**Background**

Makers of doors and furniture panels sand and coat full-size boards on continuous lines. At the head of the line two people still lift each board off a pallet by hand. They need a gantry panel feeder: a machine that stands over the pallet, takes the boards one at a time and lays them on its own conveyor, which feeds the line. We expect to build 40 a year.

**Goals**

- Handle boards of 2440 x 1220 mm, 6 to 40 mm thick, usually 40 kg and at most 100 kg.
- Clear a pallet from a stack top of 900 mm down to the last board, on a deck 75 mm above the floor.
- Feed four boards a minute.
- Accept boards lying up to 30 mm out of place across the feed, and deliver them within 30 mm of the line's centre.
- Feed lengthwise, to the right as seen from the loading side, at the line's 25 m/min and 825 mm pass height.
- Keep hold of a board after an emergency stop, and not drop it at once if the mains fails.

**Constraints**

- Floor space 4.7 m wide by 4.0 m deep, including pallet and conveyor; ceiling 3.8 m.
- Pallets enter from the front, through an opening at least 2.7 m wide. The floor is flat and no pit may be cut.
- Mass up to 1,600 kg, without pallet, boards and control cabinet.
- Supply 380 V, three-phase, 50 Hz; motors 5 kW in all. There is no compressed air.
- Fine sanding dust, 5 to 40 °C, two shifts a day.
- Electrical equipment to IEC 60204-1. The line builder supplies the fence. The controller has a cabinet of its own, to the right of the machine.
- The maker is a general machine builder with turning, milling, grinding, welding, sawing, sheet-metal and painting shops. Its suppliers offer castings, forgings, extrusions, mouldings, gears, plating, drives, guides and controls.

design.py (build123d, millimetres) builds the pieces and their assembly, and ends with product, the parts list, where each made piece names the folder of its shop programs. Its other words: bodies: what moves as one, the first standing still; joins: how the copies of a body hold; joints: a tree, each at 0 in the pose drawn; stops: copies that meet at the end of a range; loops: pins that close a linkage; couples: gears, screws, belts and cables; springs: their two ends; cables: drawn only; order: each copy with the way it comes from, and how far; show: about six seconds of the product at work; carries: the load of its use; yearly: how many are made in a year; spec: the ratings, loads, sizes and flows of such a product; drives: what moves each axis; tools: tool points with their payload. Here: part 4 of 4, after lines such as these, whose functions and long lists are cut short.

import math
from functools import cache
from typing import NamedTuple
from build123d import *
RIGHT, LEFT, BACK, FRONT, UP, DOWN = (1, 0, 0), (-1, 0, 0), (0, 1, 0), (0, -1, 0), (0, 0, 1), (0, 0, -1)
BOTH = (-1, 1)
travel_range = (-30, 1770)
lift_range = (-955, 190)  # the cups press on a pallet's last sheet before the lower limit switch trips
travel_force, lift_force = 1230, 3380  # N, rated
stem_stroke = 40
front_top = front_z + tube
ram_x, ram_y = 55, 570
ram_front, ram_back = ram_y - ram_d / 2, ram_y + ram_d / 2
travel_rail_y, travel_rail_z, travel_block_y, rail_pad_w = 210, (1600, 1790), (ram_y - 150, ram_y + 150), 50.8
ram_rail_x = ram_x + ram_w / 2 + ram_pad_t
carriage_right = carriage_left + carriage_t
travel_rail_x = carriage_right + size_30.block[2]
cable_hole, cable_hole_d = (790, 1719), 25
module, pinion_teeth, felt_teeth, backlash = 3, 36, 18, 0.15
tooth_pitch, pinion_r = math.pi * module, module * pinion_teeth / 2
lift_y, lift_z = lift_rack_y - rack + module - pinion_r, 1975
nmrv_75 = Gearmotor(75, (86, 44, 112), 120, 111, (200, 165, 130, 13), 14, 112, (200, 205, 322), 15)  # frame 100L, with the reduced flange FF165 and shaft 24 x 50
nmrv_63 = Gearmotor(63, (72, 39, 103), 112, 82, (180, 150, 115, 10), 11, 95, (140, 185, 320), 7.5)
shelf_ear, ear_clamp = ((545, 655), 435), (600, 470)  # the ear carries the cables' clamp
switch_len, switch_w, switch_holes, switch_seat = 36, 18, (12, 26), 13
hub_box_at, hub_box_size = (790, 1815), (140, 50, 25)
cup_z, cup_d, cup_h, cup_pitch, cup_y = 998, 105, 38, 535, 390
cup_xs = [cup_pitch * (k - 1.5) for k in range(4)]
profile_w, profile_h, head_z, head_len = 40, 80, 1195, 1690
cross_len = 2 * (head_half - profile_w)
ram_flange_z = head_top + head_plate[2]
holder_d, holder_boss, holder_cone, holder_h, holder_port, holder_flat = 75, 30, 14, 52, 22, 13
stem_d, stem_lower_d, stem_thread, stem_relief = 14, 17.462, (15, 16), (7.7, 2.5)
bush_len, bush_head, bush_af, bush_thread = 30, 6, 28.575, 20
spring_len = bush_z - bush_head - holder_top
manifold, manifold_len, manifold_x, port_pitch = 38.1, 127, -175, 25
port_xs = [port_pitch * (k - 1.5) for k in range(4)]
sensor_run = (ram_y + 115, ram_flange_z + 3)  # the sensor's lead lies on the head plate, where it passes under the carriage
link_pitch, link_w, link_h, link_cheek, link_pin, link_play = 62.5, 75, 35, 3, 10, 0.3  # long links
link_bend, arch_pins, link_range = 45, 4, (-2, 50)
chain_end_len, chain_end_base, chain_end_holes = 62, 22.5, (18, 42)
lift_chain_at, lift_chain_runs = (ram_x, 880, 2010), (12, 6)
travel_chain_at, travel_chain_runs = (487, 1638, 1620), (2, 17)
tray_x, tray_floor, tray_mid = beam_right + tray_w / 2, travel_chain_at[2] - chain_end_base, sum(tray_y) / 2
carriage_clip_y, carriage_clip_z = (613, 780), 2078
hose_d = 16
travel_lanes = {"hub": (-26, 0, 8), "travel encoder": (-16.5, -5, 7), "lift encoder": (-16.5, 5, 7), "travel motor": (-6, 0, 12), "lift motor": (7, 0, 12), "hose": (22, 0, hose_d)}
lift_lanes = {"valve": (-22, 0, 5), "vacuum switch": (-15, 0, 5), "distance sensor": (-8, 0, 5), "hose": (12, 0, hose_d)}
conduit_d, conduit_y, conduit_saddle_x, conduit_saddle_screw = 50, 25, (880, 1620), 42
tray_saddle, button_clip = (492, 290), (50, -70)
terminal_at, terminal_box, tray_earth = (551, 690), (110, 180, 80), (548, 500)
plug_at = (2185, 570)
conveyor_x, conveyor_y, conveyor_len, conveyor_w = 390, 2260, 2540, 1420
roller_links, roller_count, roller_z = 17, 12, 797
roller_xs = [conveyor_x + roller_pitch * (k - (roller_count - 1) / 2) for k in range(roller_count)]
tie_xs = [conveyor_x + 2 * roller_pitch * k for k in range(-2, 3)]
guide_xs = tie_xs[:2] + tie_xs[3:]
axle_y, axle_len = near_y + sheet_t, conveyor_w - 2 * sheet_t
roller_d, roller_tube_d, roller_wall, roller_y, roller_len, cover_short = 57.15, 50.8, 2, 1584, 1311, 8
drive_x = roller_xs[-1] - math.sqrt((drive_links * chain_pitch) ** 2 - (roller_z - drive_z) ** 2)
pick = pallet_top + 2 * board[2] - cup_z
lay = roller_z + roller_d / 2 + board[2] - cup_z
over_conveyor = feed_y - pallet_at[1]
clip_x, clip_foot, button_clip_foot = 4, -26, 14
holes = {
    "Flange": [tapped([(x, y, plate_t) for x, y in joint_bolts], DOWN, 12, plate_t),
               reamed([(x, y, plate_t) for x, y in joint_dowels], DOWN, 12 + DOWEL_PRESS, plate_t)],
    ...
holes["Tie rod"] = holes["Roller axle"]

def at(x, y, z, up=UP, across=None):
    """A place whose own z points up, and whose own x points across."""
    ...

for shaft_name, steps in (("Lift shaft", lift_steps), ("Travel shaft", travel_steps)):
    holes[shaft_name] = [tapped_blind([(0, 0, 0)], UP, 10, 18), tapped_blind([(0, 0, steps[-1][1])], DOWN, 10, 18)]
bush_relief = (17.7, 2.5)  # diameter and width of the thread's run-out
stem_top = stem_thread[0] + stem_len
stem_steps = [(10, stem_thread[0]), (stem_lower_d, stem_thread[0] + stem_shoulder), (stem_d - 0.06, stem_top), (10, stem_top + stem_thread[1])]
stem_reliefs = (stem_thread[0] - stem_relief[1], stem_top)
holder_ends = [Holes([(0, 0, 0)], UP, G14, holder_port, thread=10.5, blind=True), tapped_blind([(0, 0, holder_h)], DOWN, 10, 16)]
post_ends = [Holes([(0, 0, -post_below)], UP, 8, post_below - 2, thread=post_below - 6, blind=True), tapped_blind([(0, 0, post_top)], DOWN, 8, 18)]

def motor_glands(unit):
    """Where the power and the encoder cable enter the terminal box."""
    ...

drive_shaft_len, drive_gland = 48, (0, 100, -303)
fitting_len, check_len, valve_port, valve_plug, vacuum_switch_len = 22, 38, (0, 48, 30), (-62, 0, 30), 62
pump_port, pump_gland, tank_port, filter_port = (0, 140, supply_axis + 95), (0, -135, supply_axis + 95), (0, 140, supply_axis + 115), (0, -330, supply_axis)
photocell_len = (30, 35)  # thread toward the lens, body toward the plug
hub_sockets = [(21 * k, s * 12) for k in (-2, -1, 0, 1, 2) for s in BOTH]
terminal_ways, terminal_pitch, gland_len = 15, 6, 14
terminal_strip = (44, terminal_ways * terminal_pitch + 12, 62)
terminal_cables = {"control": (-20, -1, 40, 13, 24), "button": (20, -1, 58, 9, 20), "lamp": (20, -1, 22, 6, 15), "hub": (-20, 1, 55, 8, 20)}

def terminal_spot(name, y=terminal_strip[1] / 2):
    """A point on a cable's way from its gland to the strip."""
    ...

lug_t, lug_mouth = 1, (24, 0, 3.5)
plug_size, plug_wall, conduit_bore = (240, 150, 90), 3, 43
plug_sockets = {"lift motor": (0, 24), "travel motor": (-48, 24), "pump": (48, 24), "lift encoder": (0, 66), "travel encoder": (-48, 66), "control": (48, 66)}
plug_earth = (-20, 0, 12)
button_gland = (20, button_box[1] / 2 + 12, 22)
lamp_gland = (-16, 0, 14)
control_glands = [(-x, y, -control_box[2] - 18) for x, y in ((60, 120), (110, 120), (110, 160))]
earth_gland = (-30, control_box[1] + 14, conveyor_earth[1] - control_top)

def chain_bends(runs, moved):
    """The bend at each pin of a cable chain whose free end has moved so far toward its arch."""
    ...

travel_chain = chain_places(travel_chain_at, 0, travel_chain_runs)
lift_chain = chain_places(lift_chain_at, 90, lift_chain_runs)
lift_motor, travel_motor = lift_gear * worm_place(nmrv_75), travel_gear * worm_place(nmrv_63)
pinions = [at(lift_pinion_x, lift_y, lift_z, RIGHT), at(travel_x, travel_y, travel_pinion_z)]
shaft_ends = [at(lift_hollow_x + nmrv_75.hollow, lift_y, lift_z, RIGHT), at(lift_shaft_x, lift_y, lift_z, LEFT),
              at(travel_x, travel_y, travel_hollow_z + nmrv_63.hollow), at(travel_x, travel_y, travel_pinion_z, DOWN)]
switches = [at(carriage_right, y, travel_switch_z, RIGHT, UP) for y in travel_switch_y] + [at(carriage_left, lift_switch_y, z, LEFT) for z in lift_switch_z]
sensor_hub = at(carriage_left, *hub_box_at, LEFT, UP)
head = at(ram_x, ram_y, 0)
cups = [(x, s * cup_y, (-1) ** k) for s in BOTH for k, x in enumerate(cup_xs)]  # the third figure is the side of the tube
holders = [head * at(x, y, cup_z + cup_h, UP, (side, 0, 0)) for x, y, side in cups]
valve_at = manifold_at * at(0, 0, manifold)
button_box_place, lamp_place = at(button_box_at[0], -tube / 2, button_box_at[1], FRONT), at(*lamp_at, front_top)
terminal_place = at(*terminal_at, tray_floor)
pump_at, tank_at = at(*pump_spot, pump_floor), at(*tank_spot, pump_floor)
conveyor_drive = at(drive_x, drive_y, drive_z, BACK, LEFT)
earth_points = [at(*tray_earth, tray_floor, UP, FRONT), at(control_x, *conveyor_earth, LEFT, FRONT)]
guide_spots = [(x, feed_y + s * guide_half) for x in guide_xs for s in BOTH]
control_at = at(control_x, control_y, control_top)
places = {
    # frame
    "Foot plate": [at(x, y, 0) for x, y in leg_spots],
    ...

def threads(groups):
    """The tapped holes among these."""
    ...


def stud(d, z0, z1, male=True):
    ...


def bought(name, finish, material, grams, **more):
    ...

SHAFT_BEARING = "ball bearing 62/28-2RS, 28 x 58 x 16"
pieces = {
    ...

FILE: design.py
    "Travel gearbox nut": {"bought": "ISO7040 M10"},
    "Stem nut": {"bought": "ISO7040 M10"},
    "Supply nut": {"bought": "ISO7040 M8"},
    "Chain end nut": {"bought": "ISO7040 M6"},
    "Earth nut": {"bought": "ISO7040 M6"},
    "Terminal box nut": {"bought": "ISO7040 M5"},
    "Saddle nut": {"bought": "ISO7040 M5"},
    "Bush nut": {"bought": "ISO4035 M20x1.5"},
    "Foot lock nut": {"bought": "ISO4032 M16"},
    "Shaft bearing inner": bought(SHAFT_BEARING, "steel", "steel", 55),
    "Shaft bearing outer": bought(SHAFT_BEARING, "steel", "steel", 120),
    "Roller bearing inner": {"bought": "BEARING 6202"},
    "Roller bearing outer": {"bought": "BEARING 6202"},
}

for name, planned in {"Cup holder": threads(holder_ends), "Guide post": threads(post_ends), "Stem bush": stud(bush_thread, -bush_relief[1], bush_head - bush_len),
                      "Cup stem": stud(10, 0, stem_reliefs[0]) + stud(10, stem_top + stem_relief[1], stem_steps[3][1])}.items():
    pieces[name]["threads"] = planned + threads(holes.get(name, []))


def copies(name, *numbers):
    """The copies of a piece with these numbers, or all of them."""
    return [f"{name}-{n}" for n in numbers or range(1, len(places[name]) + 1)]


def every(*names):
    return [copy for name in names for copy in copies(name)]


def span(first, last):
    return range(first, last + 1)


def point(place, spot=(0, 0, 0)):
    return [round(v, 3) for v in (place * Pos(*spot)).position]


# ---------------------------------------------------------------- bodies and joints

ROLLERS, CUPS, GUIDES = span(1, roller_count), span(1, len(cups)), span(1, len(guide_spots))
LEGS = every("Conveyor leg", "Drive leg")
CHAINS = {"travel": ("Travel chain link", travel_chain, travel_chain_runs, "frame", "carriage"),
          "lift": ("Lift chain link", lift_chain, lift_chain_runs, "carriage", "ram")}

bodies = {
    "frame": every("Foot plate", "Front leg", "Rear leg", "Front beam", "Travel beam"),
    "carriage": every("Travel block", "Travel block screw", "Carriage plate", "Ram block", "Ram block screw", "Shelf", "Gusset", "Gusset screw", "Shelf screw",
                      "Box plate", "Box screw", "Bearing plate", "Shaft bearing outer", "Felt pinion axle", "Striker", "Striker screw", "Grommet", "Block dowel", "Buffer",
                      *[f"{axis} {part}" for axis in ("Lift", "Travel") for part in ("gearbox", "gearbox screw", "gearbox nut", "pilot ring", "motor stator", "brake", "encoder", "fan cowl")],
                      "Proximity switch", "Switch screw", "Sensor hub", "Lift chain bracket", "Travel chain bracket", "Chain bracket screw")
    + ["Chain driver-1", "Chain anchor-2", "Lift cable clamp-1"] + copies("Chain end screw", *span(3, 6)) + copies("Chain end nut", *span(3, 6))
    + copies("Travel cable clamp", 2, 3) + copies("Hose clip", 3, 4) + copies("Clip screw", 3, 4),
    "ram": every("Ram", "Ram cap", "Ram flange", "Ram rail pad", "Rack bar", "Ram saddle", "Ram rail", "Ram rail screw", "Ram stop", "Ram stop screw", "Stop pad", "Lift dog",
                 "Lift rack", "Lift rack screw", "Head plate", "Head dowel", "Head washer", "Head screw", "Head rail", "Profile cap", "Head cross member", "Slot nut",
                 "Head plate washer", "Head plate screw", "Cup bracket", "Frame screw", "Cup bracket screw", "Stem bush", "Bush nut", "Manifold", "Manifold screw",
                 "Flow check valve", "Vacuum valve", "Vacuum switch", "Distance sensor", "Stem spring")
    + copies("Rack shim", 5, 6, 7) + copies("Dog screw", *span(5, 8)) + copies("Hose clip", 1, 2) + copies("Clip screw", 1, 2)
    + copies("Chain end screw", 7, 8) + copies("Chain end nut", 7, 8) + ["Chain driver-2", "Lift cable clamp-2"],
    "lift pinion": every("Lift shaft", "Lift worm wheel", "Lift shaft screw", "Shaft bearing inner", "Short spacer", "Long spacer")
    + copies("End washer", 1, 2) + copies("Lock washer", 1, 2) + ["Key-1", "Long key-1", "Pinion-1", "Pinion set screw-1"],
    "lift rotor": every("Lift worm", "Lift motor rotor"),
    "felt pinion": every("Felt pinion"),
    "travel pinion": every("Travel shaft", "Travel worm wheel", "Travel shaft screw")
    + copies("End washer", 3, 4) + copies("Lock washer", 3, 4) + ["Key-2", "Long key-2", "Pinion-2", "Pinion set screw-2"],
    "travel rotor": every("Travel worm", "Travel motor rotor"),
    "board": ["Board-2"],
    "conveyor shaft": every("Conveyor motor shaft", "Drive sprocket", "Sprocket set screw"),
    **{f"stem {n}": [f"{name}-{n}" for name in ("Cup stem", "Cup holder", "Suction cup", "Stem washer", "Stem nut", "Tube fitting")] + copies("Lock washer", len(shaft_ends) + n) for n in CUPS},
    **{f"roller {n}": [f"{name}-{n}" for name in ("Roller tube", "Roller cover", "Roller hub", "Sprocket head")] + copies("Roller bearing outer", n, n + roller_count) for n in ROLLERS},
    **{f"guide wheel {n}": copies("Guide wheel", n) for n in GUIDES},
    **{f"{axis} link {n}": [copy] for axis, (name, *_) in CHAINS.items() for n, copy in enumerate(copies(name), 1)},
}


def joint(name, kind, base, moves, place, axis, **more):
    return {"name": name, "type": kind, "on": base, "moves": moves, "at": point(place), "axis": axis, **more}


def hinge(body, base, place, axis):
    return joint(body, "hinge", base, body, place, axis)


joints = [
    joint("travel", "slide", "frame", "carriage", at(travel_rail_x, ram_y, travel_rail_z[1]), BACK, range=travel_range),
    joint("lift", "slide", "carriage", "ram", at(ram_rail_x, ram_y, lift_z), UP, range=lift_range),
    joint("conveyor", "hinge", "frame", "conveyor shaft", conveyor_drive, BACK),
    joint("board", "slide", "ram", "board", places["Board"][1], UP, range=(0, -pick), loose=True),  # no joint: it lies on the stack until the vacuum holds it
    hinge("travel pinion", "carriage", pinions[1], UP),
    hinge("travel rotor", "carriage", travel_motor, BACK),
    hinge("lift pinion", "carriage", pinions[0], RIGHT),
    hinge("lift rotor", "carriage", lift_motor, UP),
    hinge("felt pinion", "carriage", places["Felt pinion"][0], RIGHT),
    *[joint(f"stem {n}", "slide", "ram", f"stem {n}", place, UP, range=(0, stem_stroke)) for n, place in zip(CUPS, places["Stem bush"])],
    *[hinge(f"roller {n}", "frame", place, BACK) for n, place in zip(ROLLERS, places["Roller tube"])],
    *[hinge(f"guide wheel {n}", "frame", place, UP) for n, place in zip(GUIDES, places["Guide wheel"])],
    *[joint(f"{axis} link {n}", "hinge", f"{axis} link {n - 1}" if n > 1 else fixed, f"{axis} link {n}", chain[n], RIGHT, limp=True,
            range=[end - bend for end in link_range])
      for axis, (_, chain, runs, fixed, _) in CHAINS.items() for n, bend in enumerate(chain_bends(runs, 0), 1)],
]

degrees_a_mm = 180 / (math.pi * pinion_r)
couples = [
    {"follows": "travel pinion", "drive": "travel", "ratio": degrees_a_mm, "between": ["Pinion-2", "Travel rack-1"]},
    {"follows": "travel rotor", "drive": "travel pinion", "ratio": nmrv_63.ratio, "between": ["Travel worm-1", "Travel worm wheel-1"], "unit": True},
    {"follows": "lift pinion", "drive": "lift", "ratio": degrees_a_mm, "between": ["Pinion-1", "Lift rack-1"]},
    {"follows": "lift rotor", "drive": "lift pinion", "ratio": nmrv_75.ratio, "between": ["Lift worm-1", "Lift worm wheel-1"], "unit": True},
    {"follows": "felt pinion", "drive": "lift pinion", "ratio": -pinion_teeth / felt_teeth, "between": ["Felt pinion-1", "Pinion-1"]},
    {"follows": f"roller {roller_count}", "drive": "conveyor", "between": [f"Sprocket head-{roller_count}", "Drive sprocket-1"], "belt": "Drive chain-1"},
    *[{"follows": f"roller {n}", "drive": f"roller {n + 1}", "between": copies("Sprocket head", n, n + 1), "belt": f"Roller chain-{n}"} for n in ROLLERS[-2::-1]],
]

stops = [
    *[{"joint": "travel", "at": end, "between": [f"Striker-{n}", f"Shock absorber-{n}"]} for n, end in zip((1, 2), travel_range)],
    {"joint": "lift", "at": lift_range[0], "between": ["Ram stop-2", "Buffer-2"]},
    {"joint": "lift", "at": lift_range[1], "between": ["Ram stop-1", "Buffer-1"]},
    *[{"joint": f"stem {n}", "at": end, "between": [f"{name}-{n}", f"Stem bush-{n}"]} for n in CUPS for name, end in (("Stem washer", 0), ("Cup stem", stem_stroke))],
]


def joined(kind, one, *others):
    return [[one, other, kind] for other in others]


# Welds are MIG fillets, stitched along pads and long seams; their beads aren't drawn
# Set screws and plain threads on carriage, ram and head get thread locker, pipe threads sealant; neither is drawn
joins = [
    *[j for n, post in enumerate(every("Front leg", "Rear leg"), 1) for j in joined("weld", post, f"Foot plate-{n}", f"Flange-{n}")],
    *joined("weld", "Front beam-1", "Flange-4", *copies("Beam pad", 1, 2), *every("Front beam cap")),
    *joined("weld", "Travel beam-1", *copies("Beam pad", 3, 4), *every("Travel beam cap", "Travel stop pad", "Rail pad", "Rack pad", "Chain tray", "Pump shelf")),
    *joined("weld", "Ram-1", *every("Stop pad", "Ram cap", "Ram flange", "Ram rail pad", "Rack bar", "Ram saddle")),
    *[j for n in span(1, 4) for j in joined("press", f"Flange-{n}", *copies("Joint dowel", 2 * n - 1, 2 * n))],
    *joined("glue", "Rack pad-1", *copies("Rack shim", 1, 2, 3, 4)),
    *joined("glue", "Rack bar-1", *copies("Rack shim", 5, 6, 7)),
    *joined("press", "Carriage plate-1", *every("Block dowel")),
    *joined("press", "Ram flange-1", *every("Head dowel")),
    ["Shaft bearing inner-1", "Lift shaft-1", "press"],
    ["Grommet-1", "Carriage plate-1", "press"],
    *[[clamp, frame, "press"] for clamp, frame in zip(every("Travel cable clamp", "Lift cable clamp"), ("Chain anchor-1", "Chain driver-1", "Shelf-1", "Chain anchor-2", "Chain driver-2"))],
    *[[f"Profile cap-{n + k}", f"Head rail-{n}", "press"] for n in (1, 2) for k in (0, 2)],
    *joined("weld", "Near side-1", *LEGS[::2], *every("Cross channel")),
    *joined("weld", "Far side-1", *LEGS[1::2], *every("Cross channel", "Chain trough"), *copies("Guard nut", *span(1, 5))),
    *joined("weld", "Drive leg-1", *copies("Guard nut", *span(6, 9))),
    *[j for n, top in ((1, "Stand channel-3"), (2, "Drive channel-1")) for tie in (top, f"Stand channel-{n}") for j in joined("weld", tie, *LEGS[2 * n - 2:2 * n])],
    *[j for n in span(1, 4) for j in joined("weld", f"Foot pad-{n}", f"Stand channel-{(n + 1) // 2}", f"Foot nut-{n}")],
    ["Motor plate-1", "Stand channel-2", "weld"],
    *[j for n in ROLLERS for j in joined("weld", f"Roller tube-{n}", f"Roller hub-{n}", f"Sprocket head-{n}")],
    *[[f"Roller cover-{n}", f"Roller tube-{n}", "glue"] for n in ROLLERS],
    *[[f"Roller bearing outer-{n + k}", f"{end}-{n}", "press"] for n in ROLLERS for k, end in ((0, "Roller hub"), (roller_count, "Sprocket head"))],
    ["Board-1", "Pallet-1", "rests"],
]

# ---------------------------------------------------------------- cables and hoses


def run(body, d, *points, bend=3.6):
    """A cable's way along straights between these corners, each rounded at so many diameters."""
    points = [Vector(*p) for p in points]
    ways = [(b - a).normalized() for a, b in zip(points, points[1:])]
    through = [(points[0], ways[0])]
    for corner, a, b in zip(points[1:], ways, ways[1:]):
        reach = max(bend * d * math.tan(math.radians(a.get_angle(b)) / 2), d)
        through += [(corner - a * reach, a), (corner + b * reach, b)]
    through.append((points[-1], ways[-1]))
    return [[body, [round(v, 1) for v in p], [round(v, 3) for v in way]] for p, way in through]


def in_chain(axis, lane):
    """Through the middle of every link, in the lane (across, toward the inside of the arch)."""
    through = []
    for n, place in enumerate(CHAINS[axis][1][1:-1], 1):
        middle, ahead = (Vector(*point(place, (lane[0], link_pitch / 2 + k, lane[1]))) for k in (0, 1))
        through.append([f"{axis} link {n}", [round(v, 1) for v in middle], [round(v, 3) for v in ahead - middle]])
    return through


def chain_mouth(axis, end, lane, beyond=0):
    """Where a lane enters the anchor (end 0) or leaves the driver (end -1)."""
    return point(CHAINS[axis][1][end], (lane[0], (chain_end_len + beyond) * (1 if end else -1), lane[1]))


def in_conduit(name):
    """From the base connector to the tray; the cable keeps its place in the bundle round every bend."""
    aside, last, through = Vector(conduit_lanes[name][0], 0, conduit_lanes[name][1]), Vector(*BACK), []
    for body, spot, way in conduit[::-1]:
        ahead = Vector(*way)
        aside, last = aside - (last + ahead) * (aside.dot(ahead) / (1 + last.dot(ahead))), ahead
        through.insert(0, [body, [round(v, 1) for v in Vector(*spot) + aside], way])
    inside = [(plug_size[0] / 2 - plug_wall, *plug_sockets[name]), (30, *plug_sockets[name])] if name in plug_sockets else [plug_earth]
    return [["frame", spot, LEFT] for spot in [*[point(places["Base connector"][0], p) for p in inside], [through[0][1][0] + 30, *through[0][1][1:]]]] + through


def along_tray(name, *spots):
    return in_conduit(name) + [["frame", list(spot), BACK] for spot in spots]


def past_box(name, d, x, z=0):
    """On the tray's floor, between the beam and the terminal box."""
    return along_tray(name, *[(x, terminal_at[1] + s * 130, tray_floor + d / 2 + z) for s in BOTH])


def to_carriage(name, top, *onward, bend=3.6):
    """Through the travel chain, clamped at both its ends, and up through the clamp in the shelf to the height top."""
    *lane, d = travel_lanes[name]
    out, riser = chain_mouth("travel", -1, lane), (ear_clamp[0] + lane[0], ear_clamp[1] - lane[1])
    return ([["frame", chain_mouth("travel", 0, lane), BACK]] + in_chain("travel", lane)
            + run("carriage", d, out, chain_mouth("travel", -1, lane, 40), (*riser, out[2]), (*riser, top), *onward, bend=bend))


def to_motor(name, x, *onward):
    """Screened, and in one length from its socket to the motor."""
    *lane, d = travel_lanes[name]
    return cable(d, past_box(name, d, x) + [["frame", chain_mouth("travel", 0, lane, 400), BACK]] + to_carriage(name, *onward))


def in_box(name):
    """Through its gland to the terminals."""
    return [point(terminal_place, terminal_spot(name, y)) for y in (terminal_box[1] / 2 + gland_len, terminal_strip[1] / 2)]


def hub_socket(k, out=0):
    return point(sensor_hub, (*hub_sockets[k], hub_box_size[2] + out))


def to_head(name, socket, x, *onward):
    """From the sensor hub through the lift chain and down the ram."""
    *lane, d = lift_lanes[name]
    start, entry, out = hub_socket(socket), chain_mouth("lift", 0, lane), chain_mouth("lift", -1, lane)
    return cable(d, run("carriage", d, start, (entry[0], *start[1:]), (*entry[:2], start[2]), entry) + in_chain("lift", lane)
                 + run("ram", d, out, (*out[:2], 2040), (x, ram_back + 5, 1920), (x, ram_back + 5, 1490), *onward))


def gland_of(motor, unit, k, out=0):
    x, y, z = motor_glands(unit)[k]
    return point(motor, (x, y, z - out))


def cup_tube(n):
    (x, y, side), s, k = cups[n - 1], math.copysign(1, cups[n - 1][1]), (n - 1) % len(cup_xs)
    port, lane, high = manifold_x + port_xs[k], s * (130, 200, 200, 150)[k], ram_flange_z + manifold / 2
    riser = [(x + side * 60, s * 285, head_z + 10), (x + side * 60, s * 285, high), (x + side * 60, lane, high), (port, lane, high), (port, s * (manifold / 2 + check_len), high)]
    return [[f"stem {n}", point(holders[n - 1], (holder_flat + fitting_len, 0, holder_port)), [side, 0, 0]],
            ["ram", point(head, (x + side * 95, y - s * 20, 1125)), [0, -0.5 * s, 0.87]], *run("ram", 8, *[point(head, p) for p in riser])]


def cable(d, through, finish="black rubber"):
    return {"d": d, "finish": finish, "through": through}


conduit_z, tray_z = front_top + conduit_d / 2, tray_floor + conduit_d / 2
plug_end = (plug_at[0] - plug_size[0] / 2 - 25, plug_at[1], plug_size[2] / 2)
conduit = run("frame", conduit_d, plug_end, (1705, plug_end[1], 28), (1705, 205, 28), (1900, 290, 420), (1860, 290, conduit_z), (1765, conduit_y, conduit_z),
              (800, conduit_y, conduit_z), (500, -60, 1648), (tray_saddle[0], 200, tray_z), (tray_saddle[0], tray_saddle[1] + 40, tray_z), bend=3.05)
# Where each cable leaves the conduit's upper end: right of its middle, and above it
conduit_lanes = {"lift encoder": (-16, 5), "travel encoder": (-16, -5), "travel motor": (-6, 13), "lift motor": (-4, -2), "pump": (2, -15), "control": (11, 8), "earth": (15, -8)}
button_start, lamp_start = point(button_box_place, button_gland), point(lamp_place, lamp_gland)
button_end, lamp_end, hub_start = in_box("button"), in_box("lamp"), in_box("hub")
hose_in = chain_mouth("travel", 0, travel_lanes["hose"])
hose_up, hose_down = (chain_mouth("lift", end, lift_lanes["hose"]) for end in (0, -1))
hose_x, hub_x, hub_in = carriage_right + 19, carriage_right + 5, hub_socket(9)
filter_end, valve_end, pump_end = point(tank_at, filter_port), point(valve_at, valve_port), point(pump_at, pump_gland)
valve_lead, switch_lead = point(valve_at, valve_plug), point(places["Vacuum switch"][0], (0, 0, vacuum_switch_len))
sensor_lead, laid_lead, outfeed_lead = (point(place, (0, 0, photocell_len[1])) for place in places["Distance sensor"] + places["Photocell"])
pump_out, tank_in = point(pump_at, pump_port), point(tank_at, tank_port)
motor_lead, box_glands = point(conveyor_drive, drive_gland), [point(control_at, p) for p in control_glands]
switch_leads = [point(place, (switch_len, 0, switch_w / 2)) for place in switches]

# The controller (isolator, inverters with their braking resistors, PLC, safety relay, 24 V supply) is a cabinet of its own;
# its leads mate with the base connector and with the two sockets of the conveyor's control box.
# Rails:  380 V three-phase from the lift inverter, 5 A, 7.5 A peak; from the travel inverter, 3.7 A, 5.6 A peak; from the pump starter, 1.6 A;
#         380 V, 2.5 A to the conveyor's inlet socket; 24 V DC, 5 A for brakes, valve, lamps and sensors. All earths ride in their cables.
# Fuses:  in the cabinet, a 16 A breaker behind the isolator, a motor breaker for each inverter and the pump, 4 A for the conveyor, 4 A on the 24 V rail.
# Earth:  wires of 6 mm2 from the base connector's stud to a screw in the tray, and from the control box to one in the conveyor's frame, on bare metal.
# Lift and travel motors, with their fans on the shaft: inverter - own plug - screened cable 12 (4 x 1.5 mm2 and a brake pair) - travel chain - motor.
# Encoders: own screened cable 7 and own plug - the inverter's encoder input. Motor and encoder cables are not cut on the way; their screens are bonded at both ends.
# Brakes: spring-applied. Each coil is fed with 24 V through three contacts in series: its own inverter's brake output, that inverter's ready contact
#         with the auxiliary contact of its motor breaker, and the safety relay. The brake output closes only once the motor's torque is proved,
#         and opens at every standstill, before the torque is taken away; a trip, an encoder error or a reset leaves the brake shut.
# Slow-down and limit switches, normally closed: leads 4 - sensor hub - their inverter's inputs. A slow-down switch holds the axis to 150 mm/s
#         toward its end, whatever the PLC asks, and its edge is the home mark; the limit switch stops the axis and drops its brake.
# Distance sensor (PLC analogue input): measures the stack, so that the head creeps the last 30 mm and stops with its stems 15 mm in.
#         It also proves the grip, since shut flow check valves keep the manifold's vacuum without a board: the head creeps the first 50 mm up
#         and goes on only if the board follows it; a board that leaves the cups on the way stops both axes.
# Vacuum switch (PLC input): no lift without vacuum.  Valve: PLC output.  All three: leads 5 - lift chain - sensor hub.
# Control cable 13, 25 cores, own plug - terminal box: 12 cores go on to the sensor hub (cable 8), 2 to the start button (input, cable 9), 5 to the stack light (outputs, cable 6).
# Pump: starter - own plug - cable 10.
# Conveyor motor: the inverter in the control box - cable 10. By the signal socket the PLC gives it run and speed, and reads its ready and standstill contacts
#. The head lays a board only on standing rollers, with both cells clear; the rollers start when the cups have let go and risen.
# Emergency stop: two channels through the signal socket to the safety relay, which cuts all three inverters and drops the brakes; pump and valve stay on.
cables = [
    cable(conduit_d, conduit, "#35373a plastic"),
    cable(terminal_cables["control"][3], along_tray("control", *in_box("control"))),
    cable(5, along_tray("earth", point(earth_points[0], lug_mouth)), "#7fa32a plastic"),
    cable(9, run("frame", 9, button_start, (*button_start[:2], 1552), (-1600, -70, 1511), (100, -70, 1511), (190, -122, 1511), (400, -122, 1511), (455, -110, 1650), (455, 240, 1662),
                 (button_end[0][0], 480, button_end[0][2]), button_end[1])),
    cable(6, run("frame", 6, lamp_start, (1700, *lamp_start[1:]), (1640, -45, 1510), (600, -45, 1510), (lamp_end[0][0], 110, lamp_end[0][2]), lamp_end[1])),
    cable(10, past_box("pump", 10, 489, 10) + run("frame", 10, (pump_end[0], 1150, tray_floor + 5), (pump_end[0], 2500, tray_floor + 5), (pump_end[0], 2720, pump_end[2]), pump_end)),
    to_motor("lift motor", 474, 1965, (590, 400, 2010), gland_of(lift_motor, nmrv_75, 1, 95), gland_of(lift_motor, nmrv_75, 1)),
    to_motor("lift encoder", 450, 1945, (550, 380, 1975), gland_of(lift_motor, nmrv_75, 0, 95), gland_of(lift_motor, nmrv_75, 0)),
    to_motor("travel motor", 461, 2030, (510, 560, 2100), gland_of(travel_motor, nmrv_63, 1, 150), gland_of(travel_motor, nmrv_63, 1)),
    to_motor("travel encoder", 442, 2015, (480, 540, 2100), gland_of(travel_motor, nmrv_63, 0, 170), gland_of(travel_motor, nmrv_63, 0)),
    cable(8, [["frame", spot, BACK] for spot in (*hub_start[::-1], [chain_mouth("travel", 0, travel_lanes["hub"])[0], 1200, hub_start[0][2]])]
          + to_carriage("hub", 1980, (450, 500, carriage_clip_z), (hub_x, 500, carriage_clip_z), (hub_x, 862, carriage_clip_z), (hub_x, 862, hub_in[2]), (85, 862, hub_in[2]), (85, *hub_in[1:]), hub_in)),
    *[cable(4, run("carriage", 4, lead, *[(x, y, cable_hole[1] + 5 - 5 * k) for x, y in (lead[:2], (192, cable_hole[0]), (104 - 6 * k, cable_hole[0]))], hub_socket(2 * k + 1, 25 + 6 * k), hub_socket(2 * k + 1)))
      for k, lead in enumerate(switch_leads[:3])],
    *[cable(4, run("carriage", 4, lead, (lead[0], 735, lead[2]), (104, 750, lead[2]), *[(104, 750, hub_socket(2 * k)[2])] * (k != 1), hub_socket(2 * k, 25), hub_socket(2 * k), bend=3.1))
      for k, lead in enumerate(switch_leads[3:])],
    to_head("valve", 8, 50, (30, 690, 1400), (-230, 660, valve_lead[2]), (-230, *valve_lead[1:]), valve_lead),
    to_head("vacuum switch", 6, 57, (20, 665, 1420), (-290, 665, 1390), (-290, *switch_lead[1:]), switch_lead),
    to_head("distance sensor", 7, 64, (90, sensor_run[0], 1420), (90, *sensor_run), (sensor_lead[0], *sensor_run), (sensor_lead[0], 610, 1343), (*sensor_lead[:2], 1343), sensor_lead),
    cable(10, run("frame", 10, box_glands[0], (*box_glands[0][:2], 230), (drive_x, 1900, 183), (drive_x, 2400, 183), (drive_x, 2400, motor_lead[2]), motor_lead)),
    cable(5, run("frame", 5, laid_lead, (*laid_lead[:2], 600), (1000, 1800, 600), (1040, 1620, 680), (1200, 1620, 680),
                 (1215, box_glands[1][1], 600), (1215, box_glands[1][1], 315), (*box_glands[1][:2], 315), box_glands[1])),
    cable(5, run("frame", 5, outfeed_lead, (*outfeed_lead[:2], 590), (1420, 1808, 590), (1420, 1808, 315), (*box_glands[2][:2], 315), box_glands[2])),
    cable(5, [["frame", spot, BACK] for spot in (point(control_at, earth_gland), point(earth_points[1], lug_mouth))], "#7fa32a plastic"),
    # Vacuum: pump - check valve - tank - filter - both chains - valve - manifold - a flow check valve for each cup - cups
    cable(hose_d, run("frame", hose_d, pump_out, (*pump_out[:2], 1860), (*tank_in[:2], 1860), tank_in)),
    cable(hose_d, run("frame", hose_d, filter_end, (filter_end[0], 2650, filter_end[2]), (614, 2450, filter_end[2]), (614, 2200, hose_in[2]), (614, 1460, hose_in[2]), (hose_in[0], 1460, hose_in[2]), hose_in, bend=3.2)[:-1]
          + to_carriage("hose", 1955, (590, 530, 1995), (420, 530, carriage_clip_z), (hose_x, 530, carriage_clip_z), (hose_x, hose_up[1], carriage_clip_z), (hose_x, hose_up[1], 1880), (*hose_up[:2], 1880), hose_up, bend=3.3)
          + in_chain("lift", lift_lanes["hose"])
          + run("ram", hose_d, hose_down, (*hose_down[:2], 2040), (ram_x + clip_x, 665, 1920), (ram_x + clip_x, 665, valve_end[2]), (valve_end[0], 770, valve_end[2]), valve_end)),
    *[cable(8, cup_tube(n), "#e0404a plastic") for n in CUPS],
]

# ---------------------------------------------------------------- order of assembly


def put(names, way=None, travel=0, **more):
    names = [names] if isinstance(names, str) else names
    return {"put": names, **({"from": way, "travel": travel} if way else {}), **more}


def group(name, *steps):
    return {"group": name, "steps": list(steps)}


def fit(name, way, travel, *steps, **more):
    """A group that is built aside, and its way into place."""
    return [group(name, *steps), put(f"@{name}", way, travel, **more)]


def gearmotor_parts(axis):
    return every(*[f"{axis} {part}" for part in ("gearbox", "worm wheel", "worm", "motor stator", "motor rotor", "brake", "encoder", "fan cowl")])


def leg_steps(n, post):
    return fit(f"leg {n}", UP, 100, put(f"Foot plate-{n}"), put(post, UP, 50), put(f"Flange-{n}", UP, 50), put(copies("Joint dowel", 2 * n - 1, 2 * n), UP, 40))


def stem_steps_of(n):
    return fit(f"stem {n}", DOWN, 160, put(f"Cup holder-{n}"), put(f"Suction cup-{n}", DOWN, 20), put(f"Tube fitting-{n}", (cups[n - 1][2], 0, 0), 40),
               put(copies("Lock washer", len(shaft_ends) + n), UP, 20), put(f"Cup stem-{n}", UP, 20), put(f"Stem spring-{n}", UP, 160))


def roller_steps(n):
    near, far = ([f"Roller bearing {ring}-{k}" for ring in ("inner", "outer")] for k in (n, n + roller_count))
    return [group(f"roller {n}", put(f"Roller tube-{n}"), put(f"Roller hub-{n}", FRONT, 40), put(f"Sprocket head-{n}", BACK, 40),
                  put(f"Roller cover-{n}", FRONT, roller_len + 40), put(f"Roller axle-{n}", FRONT, axle_len), put(near, FRONT, 40), put(far, BACK, 40)),
            put(f"@roller {n}", path=[(0, 0, 13), (-conveyor_len - 100, 0, 0)])]


def tie_steps(n):
    """The posts lie flat while their rod slides in, and are then turned up."""
    if tie_xs[n - 1] not in guide_xs:
        return [put(f"Tie rod-{n}", LEFT, conveyor_len + 100)]
    pair = [2 * guide_xs.index(tie_xs[n - 1]) + k for k in (1, 2)]
    return fit(f"tie rod {n}", LEFT, conveyor_len + 100, put(f"Tie rod-{n}"), put(f"Guide post-{pair[0]}", FRONT, 100), put(f"Guide post-{pair[1]}", BACK, 120),
               put(copies("Guide set screw", *pair), DOWN, 25), turn={"at": point(places["Tie rod"][n - 1]), "axis": BACK, "angle": -90})


def cross_member_steps(n):
    """Its four screws are started first; their heads slide along the rails' inner slots, and are tightened through the holes in the rails."""
    nuts = [put(copies("Slot nut", *span(4 * n + 25, 4 * n + 28)), BACK, cross_len)] * (n in (2, 3))
    return fit(f"cross member {n}", LEFT, head_len + 40, put(f"Head cross member-{n}"), *nuts,
               put(copies("Frame screw", n, n + 4), FRONT, 40), put(copies("Frame screw", n + 8, n + 12), BACK, 40))


across_conveyor = sorted([(x, roller_steps(n)) for n, x in enumerate(roller_xs, 1)] + [(x, tie_steps(n)) for n, x in enumerate(tie_xs, 1)], reverse=True)
axles = len(across_conveyor)

frame_steps = [
    *leg_steps(1, "Front leg-1"), *leg_steps(2, "Front leg-2"), *leg_steps(3, "Rear leg-1"),
    *fit("front beam", UP, 100, put("Front beam-1"), put("Front beam cap-1", LEFT, 30), put("Front beam cap-2", RIGHT, 30), put(copies("Beam pad", 1, 2), DOWN, 30),
         put("Flange-4", UP, 30), put(copies("Joint dowel", 7, 8), UP, 40)),
    put(copies("Joint screw", *span(1, 12)), UP, 260),
    *fit("travel beam", UP, 100, put("Travel beam-1"), put("Travel beam cap-1", FRONT, 30), put("Travel beam cap-2", BACK, 30), put(copies("Beam pad", 3, 4), DOWN, 30),
         put(copies("Rail pad", 1, 2) + every("Travel stop pad"), LEFT, 60), put(copies("Rail pad", 3, 4), LEFT, 60), put("Rack pad-1", UP, 30),
         put(every("Chain tray", "Pump shelf"), RIGHT, 80)),
    put(copies("Joint screw", *span(13, 24)), UP, 360),
    put(every("Travel rail"), LEFT, 60), put(every("Travel rail screw"), LEFT, 60), put(every("Travel block"), FRONT, 1000),
    put(copies("Rack shim", 1, 2, 3, 4), UP, 50), put("Travel rack-1", UP, 60), put(every("Travel rack screw"), UP, 50),
    put(every("Switch dog"), LEFT, 80), put(copies("Dog screw", *span(1, 4)), LEFT, 80),
    put(every("Terminal box", "Terminal strip"), UP, 300), put(every("Terminal box screw"), UP, 300), put(every("Terminal box nut"), DOWN, 100),
    put("Earth lug-1", UP, 300), put("Earth screw-1", UP, 300), put("Earth nut-1", DOWN, 100),
]

# The blocks go onto their rails first; the ram is then laid against the carriage plate's dowels, so nothing is threaded in under load
ram_steps = fit(
    "ram", LEFT, 300,
    put("Ram-1"), put("Ram flange-1", DOWN, 30), put("Ram cap-1", UP, 30), put(every("Ram rail pad"), RIGHT, 80), put(every("Rack bar", "Stop pad"), FRONT, 60),
    put("Ram saddle-1", BACK, 60), put(every("Head dowel"), DOWN, 40), put(every("Ram rail"), RIGHT, 60), put(every("Ram rail screw"), RIGHT, 60), put(every("Ram block"), UP, 1470),
    put(copies("Rack shim", 5, 6, 7), LEFT, 120), put("Lift rack-1", LEFT, 120), put(every("Lift rack screw"), LEFT, 120),
    put(every("Lift dog"), BACK, 80), put(copies("Dog screw", *span(5, 8)), BACK, 80), put(copies("Hose clip", 1, 2), BACK, 80), put(copies("Clip screw", 1, 2), BACK, 80),
    put("Chain driver-2", BACK, 40), put(copies("Chain end screw", 7, 8), BACK, 60), put(copies("Chain end nut", 7, 8), path=[(0, -15, 0), (0, 0, 100)]), put("Lift cable clamp-2", DOWN, 30))

carriage_steps = [
    group("carriage",
          put("Carriage plate-1"), put("Grommet-1", LEFT, 40), put(copies("Block dowel", 1, 2), LEFT, 40), put(copies("Block dowel", 3, 4), RIGHT, 40),
          put(every("Box plate"), LEFT, 40), put(copies("Box screw", *span(1, 6)), RIGHT, 40),
          put(copies("Hose clip", 3, 4), RIGHT, 40), put(copies("Clip screw", 3, 4), RIGHT, 40),
          put("Lift pilot ring-1", RIGHT, 60), put(gearmotor_parts("Lift"), RIGHT, 60), put(every("Lift gearbox screw"), LEFT, 220),
          *[put(nut, path=[(20, 0, 0), out]) for nut, out in zip(every("Lift gearbox nut"), ((0, -200, 0), (0, -200, 0), (0, 0, -150), (0, 0, 200)))],
          *fit("shelf", RIGHT, 400, put("Shelf-1"), put("Gusset-1", UP, 30), put(every("Gusset screw"), DOWN, 40), put("Travel cable clamp-3", UP, 30)), put(every("Shelf screw"), LEFT, 220),
          put(copies("Proximity switch", 4, 5, 6) + ["Sensor hub-1"], LEFT, 220), put(copies("Switch screw", *span(7, 14)), LEFT, 220),
          *ram_steps, put(every("Ram block screw"), RIGHT, 520),
          put("Travel pilot ring-1", UP, 600), put(gearmotor_parts("Travel"), UP, 600), put(every("Travel gearbox screw"), DOWN, 400),
          *[put(nut, path=[(0, 0, 15), (out, 0, 0), (0, 0, 300)]) for nut, out in zip(every("Travel gearbox nut"), (-100, -100, 100, 100))],
          *fit("travel shaft", DOWN, 550, put("Travel shaft-1"), put(["Key-2", "Long key-2"], RIGHT, 20), put("Pinion-2", DOWN, 70), put("Pinion set screw-2", RIGHT, 50),
               put("End washer-4", DOWN, 20), put("Lock washer-4", DOWN, 20), put("Travel shaft screw-2", DOWN, 30)),
          put("End washer-3", UP, 400), put("Lock washer-3", UP, 400), put("Travel shaft screw-1", UP, 400),
          put(copies("Proximity switch", 1, 2, 3), RIGHT, 420), put(copies("Switch screw", *span(1, 6)), RIGHT, 420),
          *fit("lift shaft", LEFT, 400, put("Lift shaft-1"), put(every("Shaft bearing inner", "Shaft bearing outer"), LEFT, 30),
               put("End washer-2", LEFT, 20), put("Lock washer-2", LEFT, 20), put("Lift shaft screw-2", LEFT, 30), put("Short spacer-1", RIGHT, 370),
               put("Key-1", BACK, 20), put("Pinion-1", RIGHT, 320), put("Pinion set screw-1", BACK, 50), put("Long spacer-1", RIGHT, 270), put("Long key-1", BACK, 20)),
          put("End washer-1", RIGHT, 330), put("Lock washer-1", RIGHT, 330), put("Lift shaft screw-1", RIGHT, 350),
          *fit("bearing plate", LEFT, 160, put("Bearing plate-1"), put(every("Felt pinion axle", "Felt pinion"), RIGHT, 30)),
          put(copies("Box screw", *span(7, 12)), LEFT, 60), put("Buffer-2", UP, 30),
          put("Lift chain bracket-1", BACK, 350), put(copies("Chain bracket screw", 1, 2), LEFT, 220), put("Chain anchor-2", LEFT, 160), put(copies("Chain end screw", 5, 6), FRONT, 60),
          put(copies("Chain end nut", 5, 6), BACK, 30), put("Lift cable clamp-1", DOWN, 30)),
    put("@carriage", path=[(0, 0, 42), (-22, 0, 0), (0, 0, 28), (-700, 0, 0)]),  # by its eye bolts, until its dowels rest on the upper blocks
    put(every("Travel block screw"), LEFT, 240), put("Buffer-1", path=[(0, 0, -20), (-200, 0, 0)]),
    put(every("Striker"), LEFT, 300), put(copies("Striker screw", 1, 2), FRONT, 60), put(copies("Striker screw", 3, 4), BACK, 60),
    put(every("Ram stop"), FRONT, 120), put(every("Ram stop screw"), FRONT, 120),
    *[step for n, way in ((1, BACK), (2, FRONT)) for step in fit(f"travel stop {n}", LEFT, 300, put(f"Travel stop-{n}"), put(f"Shock absorber-{n}", way, 100), put(f"Absorber nut-{n}", way, 70))],
    put(every("Travel stop screw"), LEFT, 240),
    *fit("chain bracket", RIGHT, 300, put("Travel chain bracket-1"), put("Chain driver-1", DOWN, 30), put(copies("Chain end screw", 3, 4), DOWN, 60), put(copies("Chain end nut", 3, 4), UP, 130),
         put("Travel cable clamp-2", FRONT, 30)),
    put(copies("Chain bracket screw", 3, 4), RIGHT, 100),
    put("Chain anchor-1", UP, 300), put(copies("Chain end screw", 1, 2), UP, 300), put(copies("Chain end nut", 1, 2), DOWN, 100), put("Travel cable clamp-1", FRONT, 30),
    *[put(link, in_place="opened") for link in every("Travel chain link", "Lift chain link")],  # their cheeks spring over the pins
]

head_steps = [
    *fit("head", DOWN, 200,
         put("Head rail-1"), put(copies("Slot nut", *span(1, 16)), LEFT, head_len + 40), *[step for n in (4, 3, 2, 1) for step in cross_member_steps(n)],
         *fit("rear head rail", LEFT, head_len + 40, put("Head rail-2"), put(copies("Slot nut", *span(17, 32)), LEFT, head_len + 40)),
         *[step for way, k in ((FRONT, 0), (BACK, 1)) for step in (
             put(copies("Cup bracket", *span(4 * k + 1, 4 * k + 4)), way, 40), put(copies("Cup bracket screw", *span(16 * k + 1, 16 * k + 16)), way, 130))],
         put(copies("Profile cap", 1, 2), LEFT, 30), put(copies("Profile cap", 3, 4), RIGHT, 30), put(every("Stem bush"), DOWN, 40), put(every("Bush nut"), UP, 100),
         *[step for n in CUPS for step in stem_steps_of(n)], put(every("Stem washer"), UP, 100), put(every("Stem nut"), UP, 100),
         put("Head plate-1", UP, 30), put(every("Head plate washer"), UP, 30), put(every("Head plate screw"), UP, 40),
         *fit("manifold", UP, 30, put("Manifold-1"), put(copies("Flow check valve", *span(1, 4)), FRONT, 20), put(copies("Flow check valve", *span(5, 8)), BACK, 20), put("Vacuum switch-1", LEFT, 20)),
         put(every("Manifold screw"), UP, 70), put("Vacuum valve-1", UP, 30), put("Distance sensor-1", UP, 130)),
    put(every("Head washer"), DOWN, 300), put(every("Head screw"), DOWN, 300),
]

fitting_steps = [
    put("Vacuum pump-1", UP, 350), put(every("Vacuum tank", "Vacuum filter"), UP, 350), put(every("Supply screw"), UP, 350), put(every("Supply nut"), DOWN, 100),
    put(every("Conduit saddle", "Cable clip"), UP, 60), put(copies("Clip screw", *span(5, 9)) + every("Saddle screw"), UP, 80), put(every("Saddle nut"), DOWN, 60),
    put(every("Button box", "Start button"), FRONT, 60), put(every("Button box screw"), FRONT, 80),
    put(every("Lamp base", "Green lamp", "Amber lamp", "Red lamp", "Lamp buzzer"), UP, 40), put(every("Lamp screw"), UP, 20), put("Base connector-1", UP, 100),
]

conveyor_steps = fit(
    "conveyor", RIGHT, 3000,
    put("Near side-1"), put(LEGS[::2], DOWN, 30), put(["Stand channel-3", "Drive channel-1"], BACK, 60),
    *[step for n in (1, 2) for step in fit(f"foot channel {n}", BACK, 60, put(f"Stand channel-{n}"), *[put(copies(name, 2 * n - 1, 2 * n), DOWN, 60) for name in ("Foot pad", "Foot nut")])],
    put(LEGS[1], BACK, 60),
    *fit("drive leg", BACK, 60, put(LEGS[3]), *[put(copies("Guard nut", n, n + 1), path=[(-10 * s, 0, 0), (0, -60, 0)]) for n, s in zip((6, 8), BOTH)]),
    *fit("far side", UP, 30, put("Far side-1"), put(copies("Guard nut", *span(1, 5)), path=[(0, 0, -10), (0, -60, 0)]), put("Chain trough-1", FRONT, 60)),
    put(every("Cross channel"), DOWN, 620), put("Motor plate-1", LEFT, 200),
    *[step for n in span(1, 4) for step in fit(f"foot {n}", DOWN, 140, put(f"Levelling foot-{n}"), put(f"Foot lock nut-{n}", UP, 60))],
    put("Photocell-1", DOWN, 60), put("Photocell-2", path=[(0, 0, -90), (250, 0, 0)]), put(every("Photocell nut"), UP, 220),
    *[step for _, steps in across_conveyor for step in steps],
    put(copies("Axle screw", *span(1, axles)), FRONT, 30), put(copies("Axle screw", *span(axles + 1, 2 * axles)), BACK, 30),
    put(every("Guide wheel"), UP, 40), put(every("Guide wheel screw"), UP, 25),
    put(copies("Motor shim", 1, 2), UP, 30), put(copies("Motor shim", 3, 4), UP, 30),
    *fit("conveyor drive", LEFT, 300, put(every("Conveyor motor", "Conveyor motor shaft")), put("Drive sprocket-1", BACK, 50), put("Sprocket set screw-1", LEFT, 30)),
    *[put(copies(name, n, n + 1), path=[(0, 0, 30), (s * 300, 0, 0)]) for name in ("Motor lock washer", "Conveyor motor screw") for n, s in zip((1, 3), BOTH)],
    *[put(chain, in_place="opened") for chain in every("Roller chain", "Drive chain")],
    put("Chain guard-1", UP, 200), put(copies("Guard screw", *span(1, 5)), UP, 30),
    put("Left drive guard-1", LEFT, 200), put(copies("Guard screw", 6, 7), LEFT, 30), put("Right drive guard-1", RIGHT, 200), put(copies("Guard screw", 8, 9), RIGHT, 30),
    put(every("Control box", "Control door", "Conveyor inverter", "Emergency stop", "Stop button", "Control knob"), path=[(-30, 0, 0), (0, 0, -30), (0, -300, 0)]),
    put(every("Control box screw"), path=[(30, 0, 0), (0, 0, -100), (200, 0, 0)]), put("Earth lug-2", LEFT, 30), put("Earth screw-2", LEFT, 30), put("Earth nut-2", path=[(30, 0, 0), (0, 0, -100)]))

order = frame_steps + carriage_steps + head_steps + fitting_steps + conveyor_steps + [put("Pallet-1", FRONT, 1400), put("Board-1", FRONT, 1400), put("Board-2", FRONT, 1400)]

# ---------------------------------------------------------------- the show


def stroke(axis, start, end, speed, **others):
    """An axis's move, a link at a time, with the pins of its cable chain that roll on the way; other joints go (from, to) meanwhile."""
    runs = CHAINS[axis][2]
    marks = [k * link_pitch for k in range(math.floor(min(start, end) / link_pitch) + 1, math.ceil(max(start, end) / link_pitch))]
    marks = sorted(marks, reverse=end < start) + [end]
    steps = []
    for before, to in zip([start] + marks, marks):
        rolled = zip(chain_bends(runs, 0), chain_bends(runs, before), chain_bends(runs, to))
        pins = {f"{axis} link {n}": round(now - drawn, 2) for n, (drawn, was, now) in enumerate(rolled, 1) if now or was}
        rest = {name: round(a + (b - a) * (to - start) / (end - start), 2) for name, (a, b) in others.items()}
        steps.append({"move": {axis: to, **pins, **rest}, "seconds": round(abs(to - before) / speed, 3), "steady": True})
    return steps


show = [
    *stroke("lift", 0, pick, 750, board=(0, -pick), conveyor=(0, 900)),
    {"move": {"lift": pick}, "seconds": 0.4},  # the vacuum builds up
    *stroke("lift", pick, 0, 750, conveyor=(900, 1800)),
    *stroke("travel", 0, over_conveyor, 1050),
    *stroke("lift", 0, lay, 250),
    *stroke("lift", lay, 0, 250, board=(-pick, lay - pick)),
]

product = {
    "name": "Gantry panel feeder",
    "yearly": 40,
    "pieces": pieces,
    "bodies": bodies,
    "joins": joins,
    "joints": joints,
    "stops": stops,
    "couples": couples,
    "loops": [{"between": [f"{axis} link {len(chain) - 2}", moving], "at": point(chain[-1]), "axis": RIGHT} for axis, (_, chain, _, _, moving) in CHAINS.items()],
    "springs": [{"copy": f"Stem spring-{n}", "from": [f"stem {n}", point(place)], "to": ["ram", point(place, (0, 0, spring_len))]} for n, place in zip(CUPS, places["Stem spring"])],
    "drives": [
        # 1.5 kW at 1400 rpm is 10.2 N m; 7.5:1 at 87% on a pinion of 54 mm radius
        {"joint": "travel", "by": ["Travel motor stator-1", "Travel motor rotor-1"], "rated": travel_force, "peak": 1.5 * travel_force, "speed": 1050, "brake": True},
        # 2.2 kW at 1430 rpm is 14.7 N m; 15:1 at 83% on the same pinion. Full force to 540 mm/s; top speed at 70 Hz, with 2400 N
        {"joint": "lift", "by": ["Lift motor stator-1", "Lift motor rotor-1"], "rated": lift_force, "peak": 1.5 * lift_force, "speed": 750, "brake": True},
        # 0.75 kW at 1400 rpm is 5.1 N m; 10:1 at 94%
        {"joint": "conveyor", "by": ["Conveyor motor-1", "Conveyor motor shaft-1"], "rated": 48, "peak": 72, "speed": 840, "brake": False},
    ],
    "tools": [{"on": "Head plate-1", "at": [ram_x, ram_y, cup_z], "payload_kg": 100}],
    "cables": cables,
    "order": order,
    "show": show,
    "carries": [{"on": every("Suction cup"), "newtons": 1000}],
    "spec": {
        "grams": 1390000,
        "volts": 380,
        "watts": 5000,
        "work": [{"drive": "lift", "by": "motor", "out": "lift", "travel": lift_range[1] - lift_range[0], "newtons": 1000, "rated": lift_force},
                 {"drive": "travel", "by": "motor", "out": "travel", "travel": travel_range[1] - travel_range[0], "newtons": 470, "rated": travel_force}],
        # The 0.6 bar is below the atmosphere
        "flows": [{"of": "air", "bar": 0.6, "in": point(holders[0], (0, 0, -10)), "out": point(holders[0], (holder_flat + fitting_len - 2, 0, holder_port)), "bore": 5},
                  {"of": "air", "bar": 0.6, "in": point(places["Flow check valve"][0], (0, 0, check_len - 2)), "out": point(valve_at, (0, valve_port[1] - 2, valve_port[2])), "bore": 5}],
    },
}
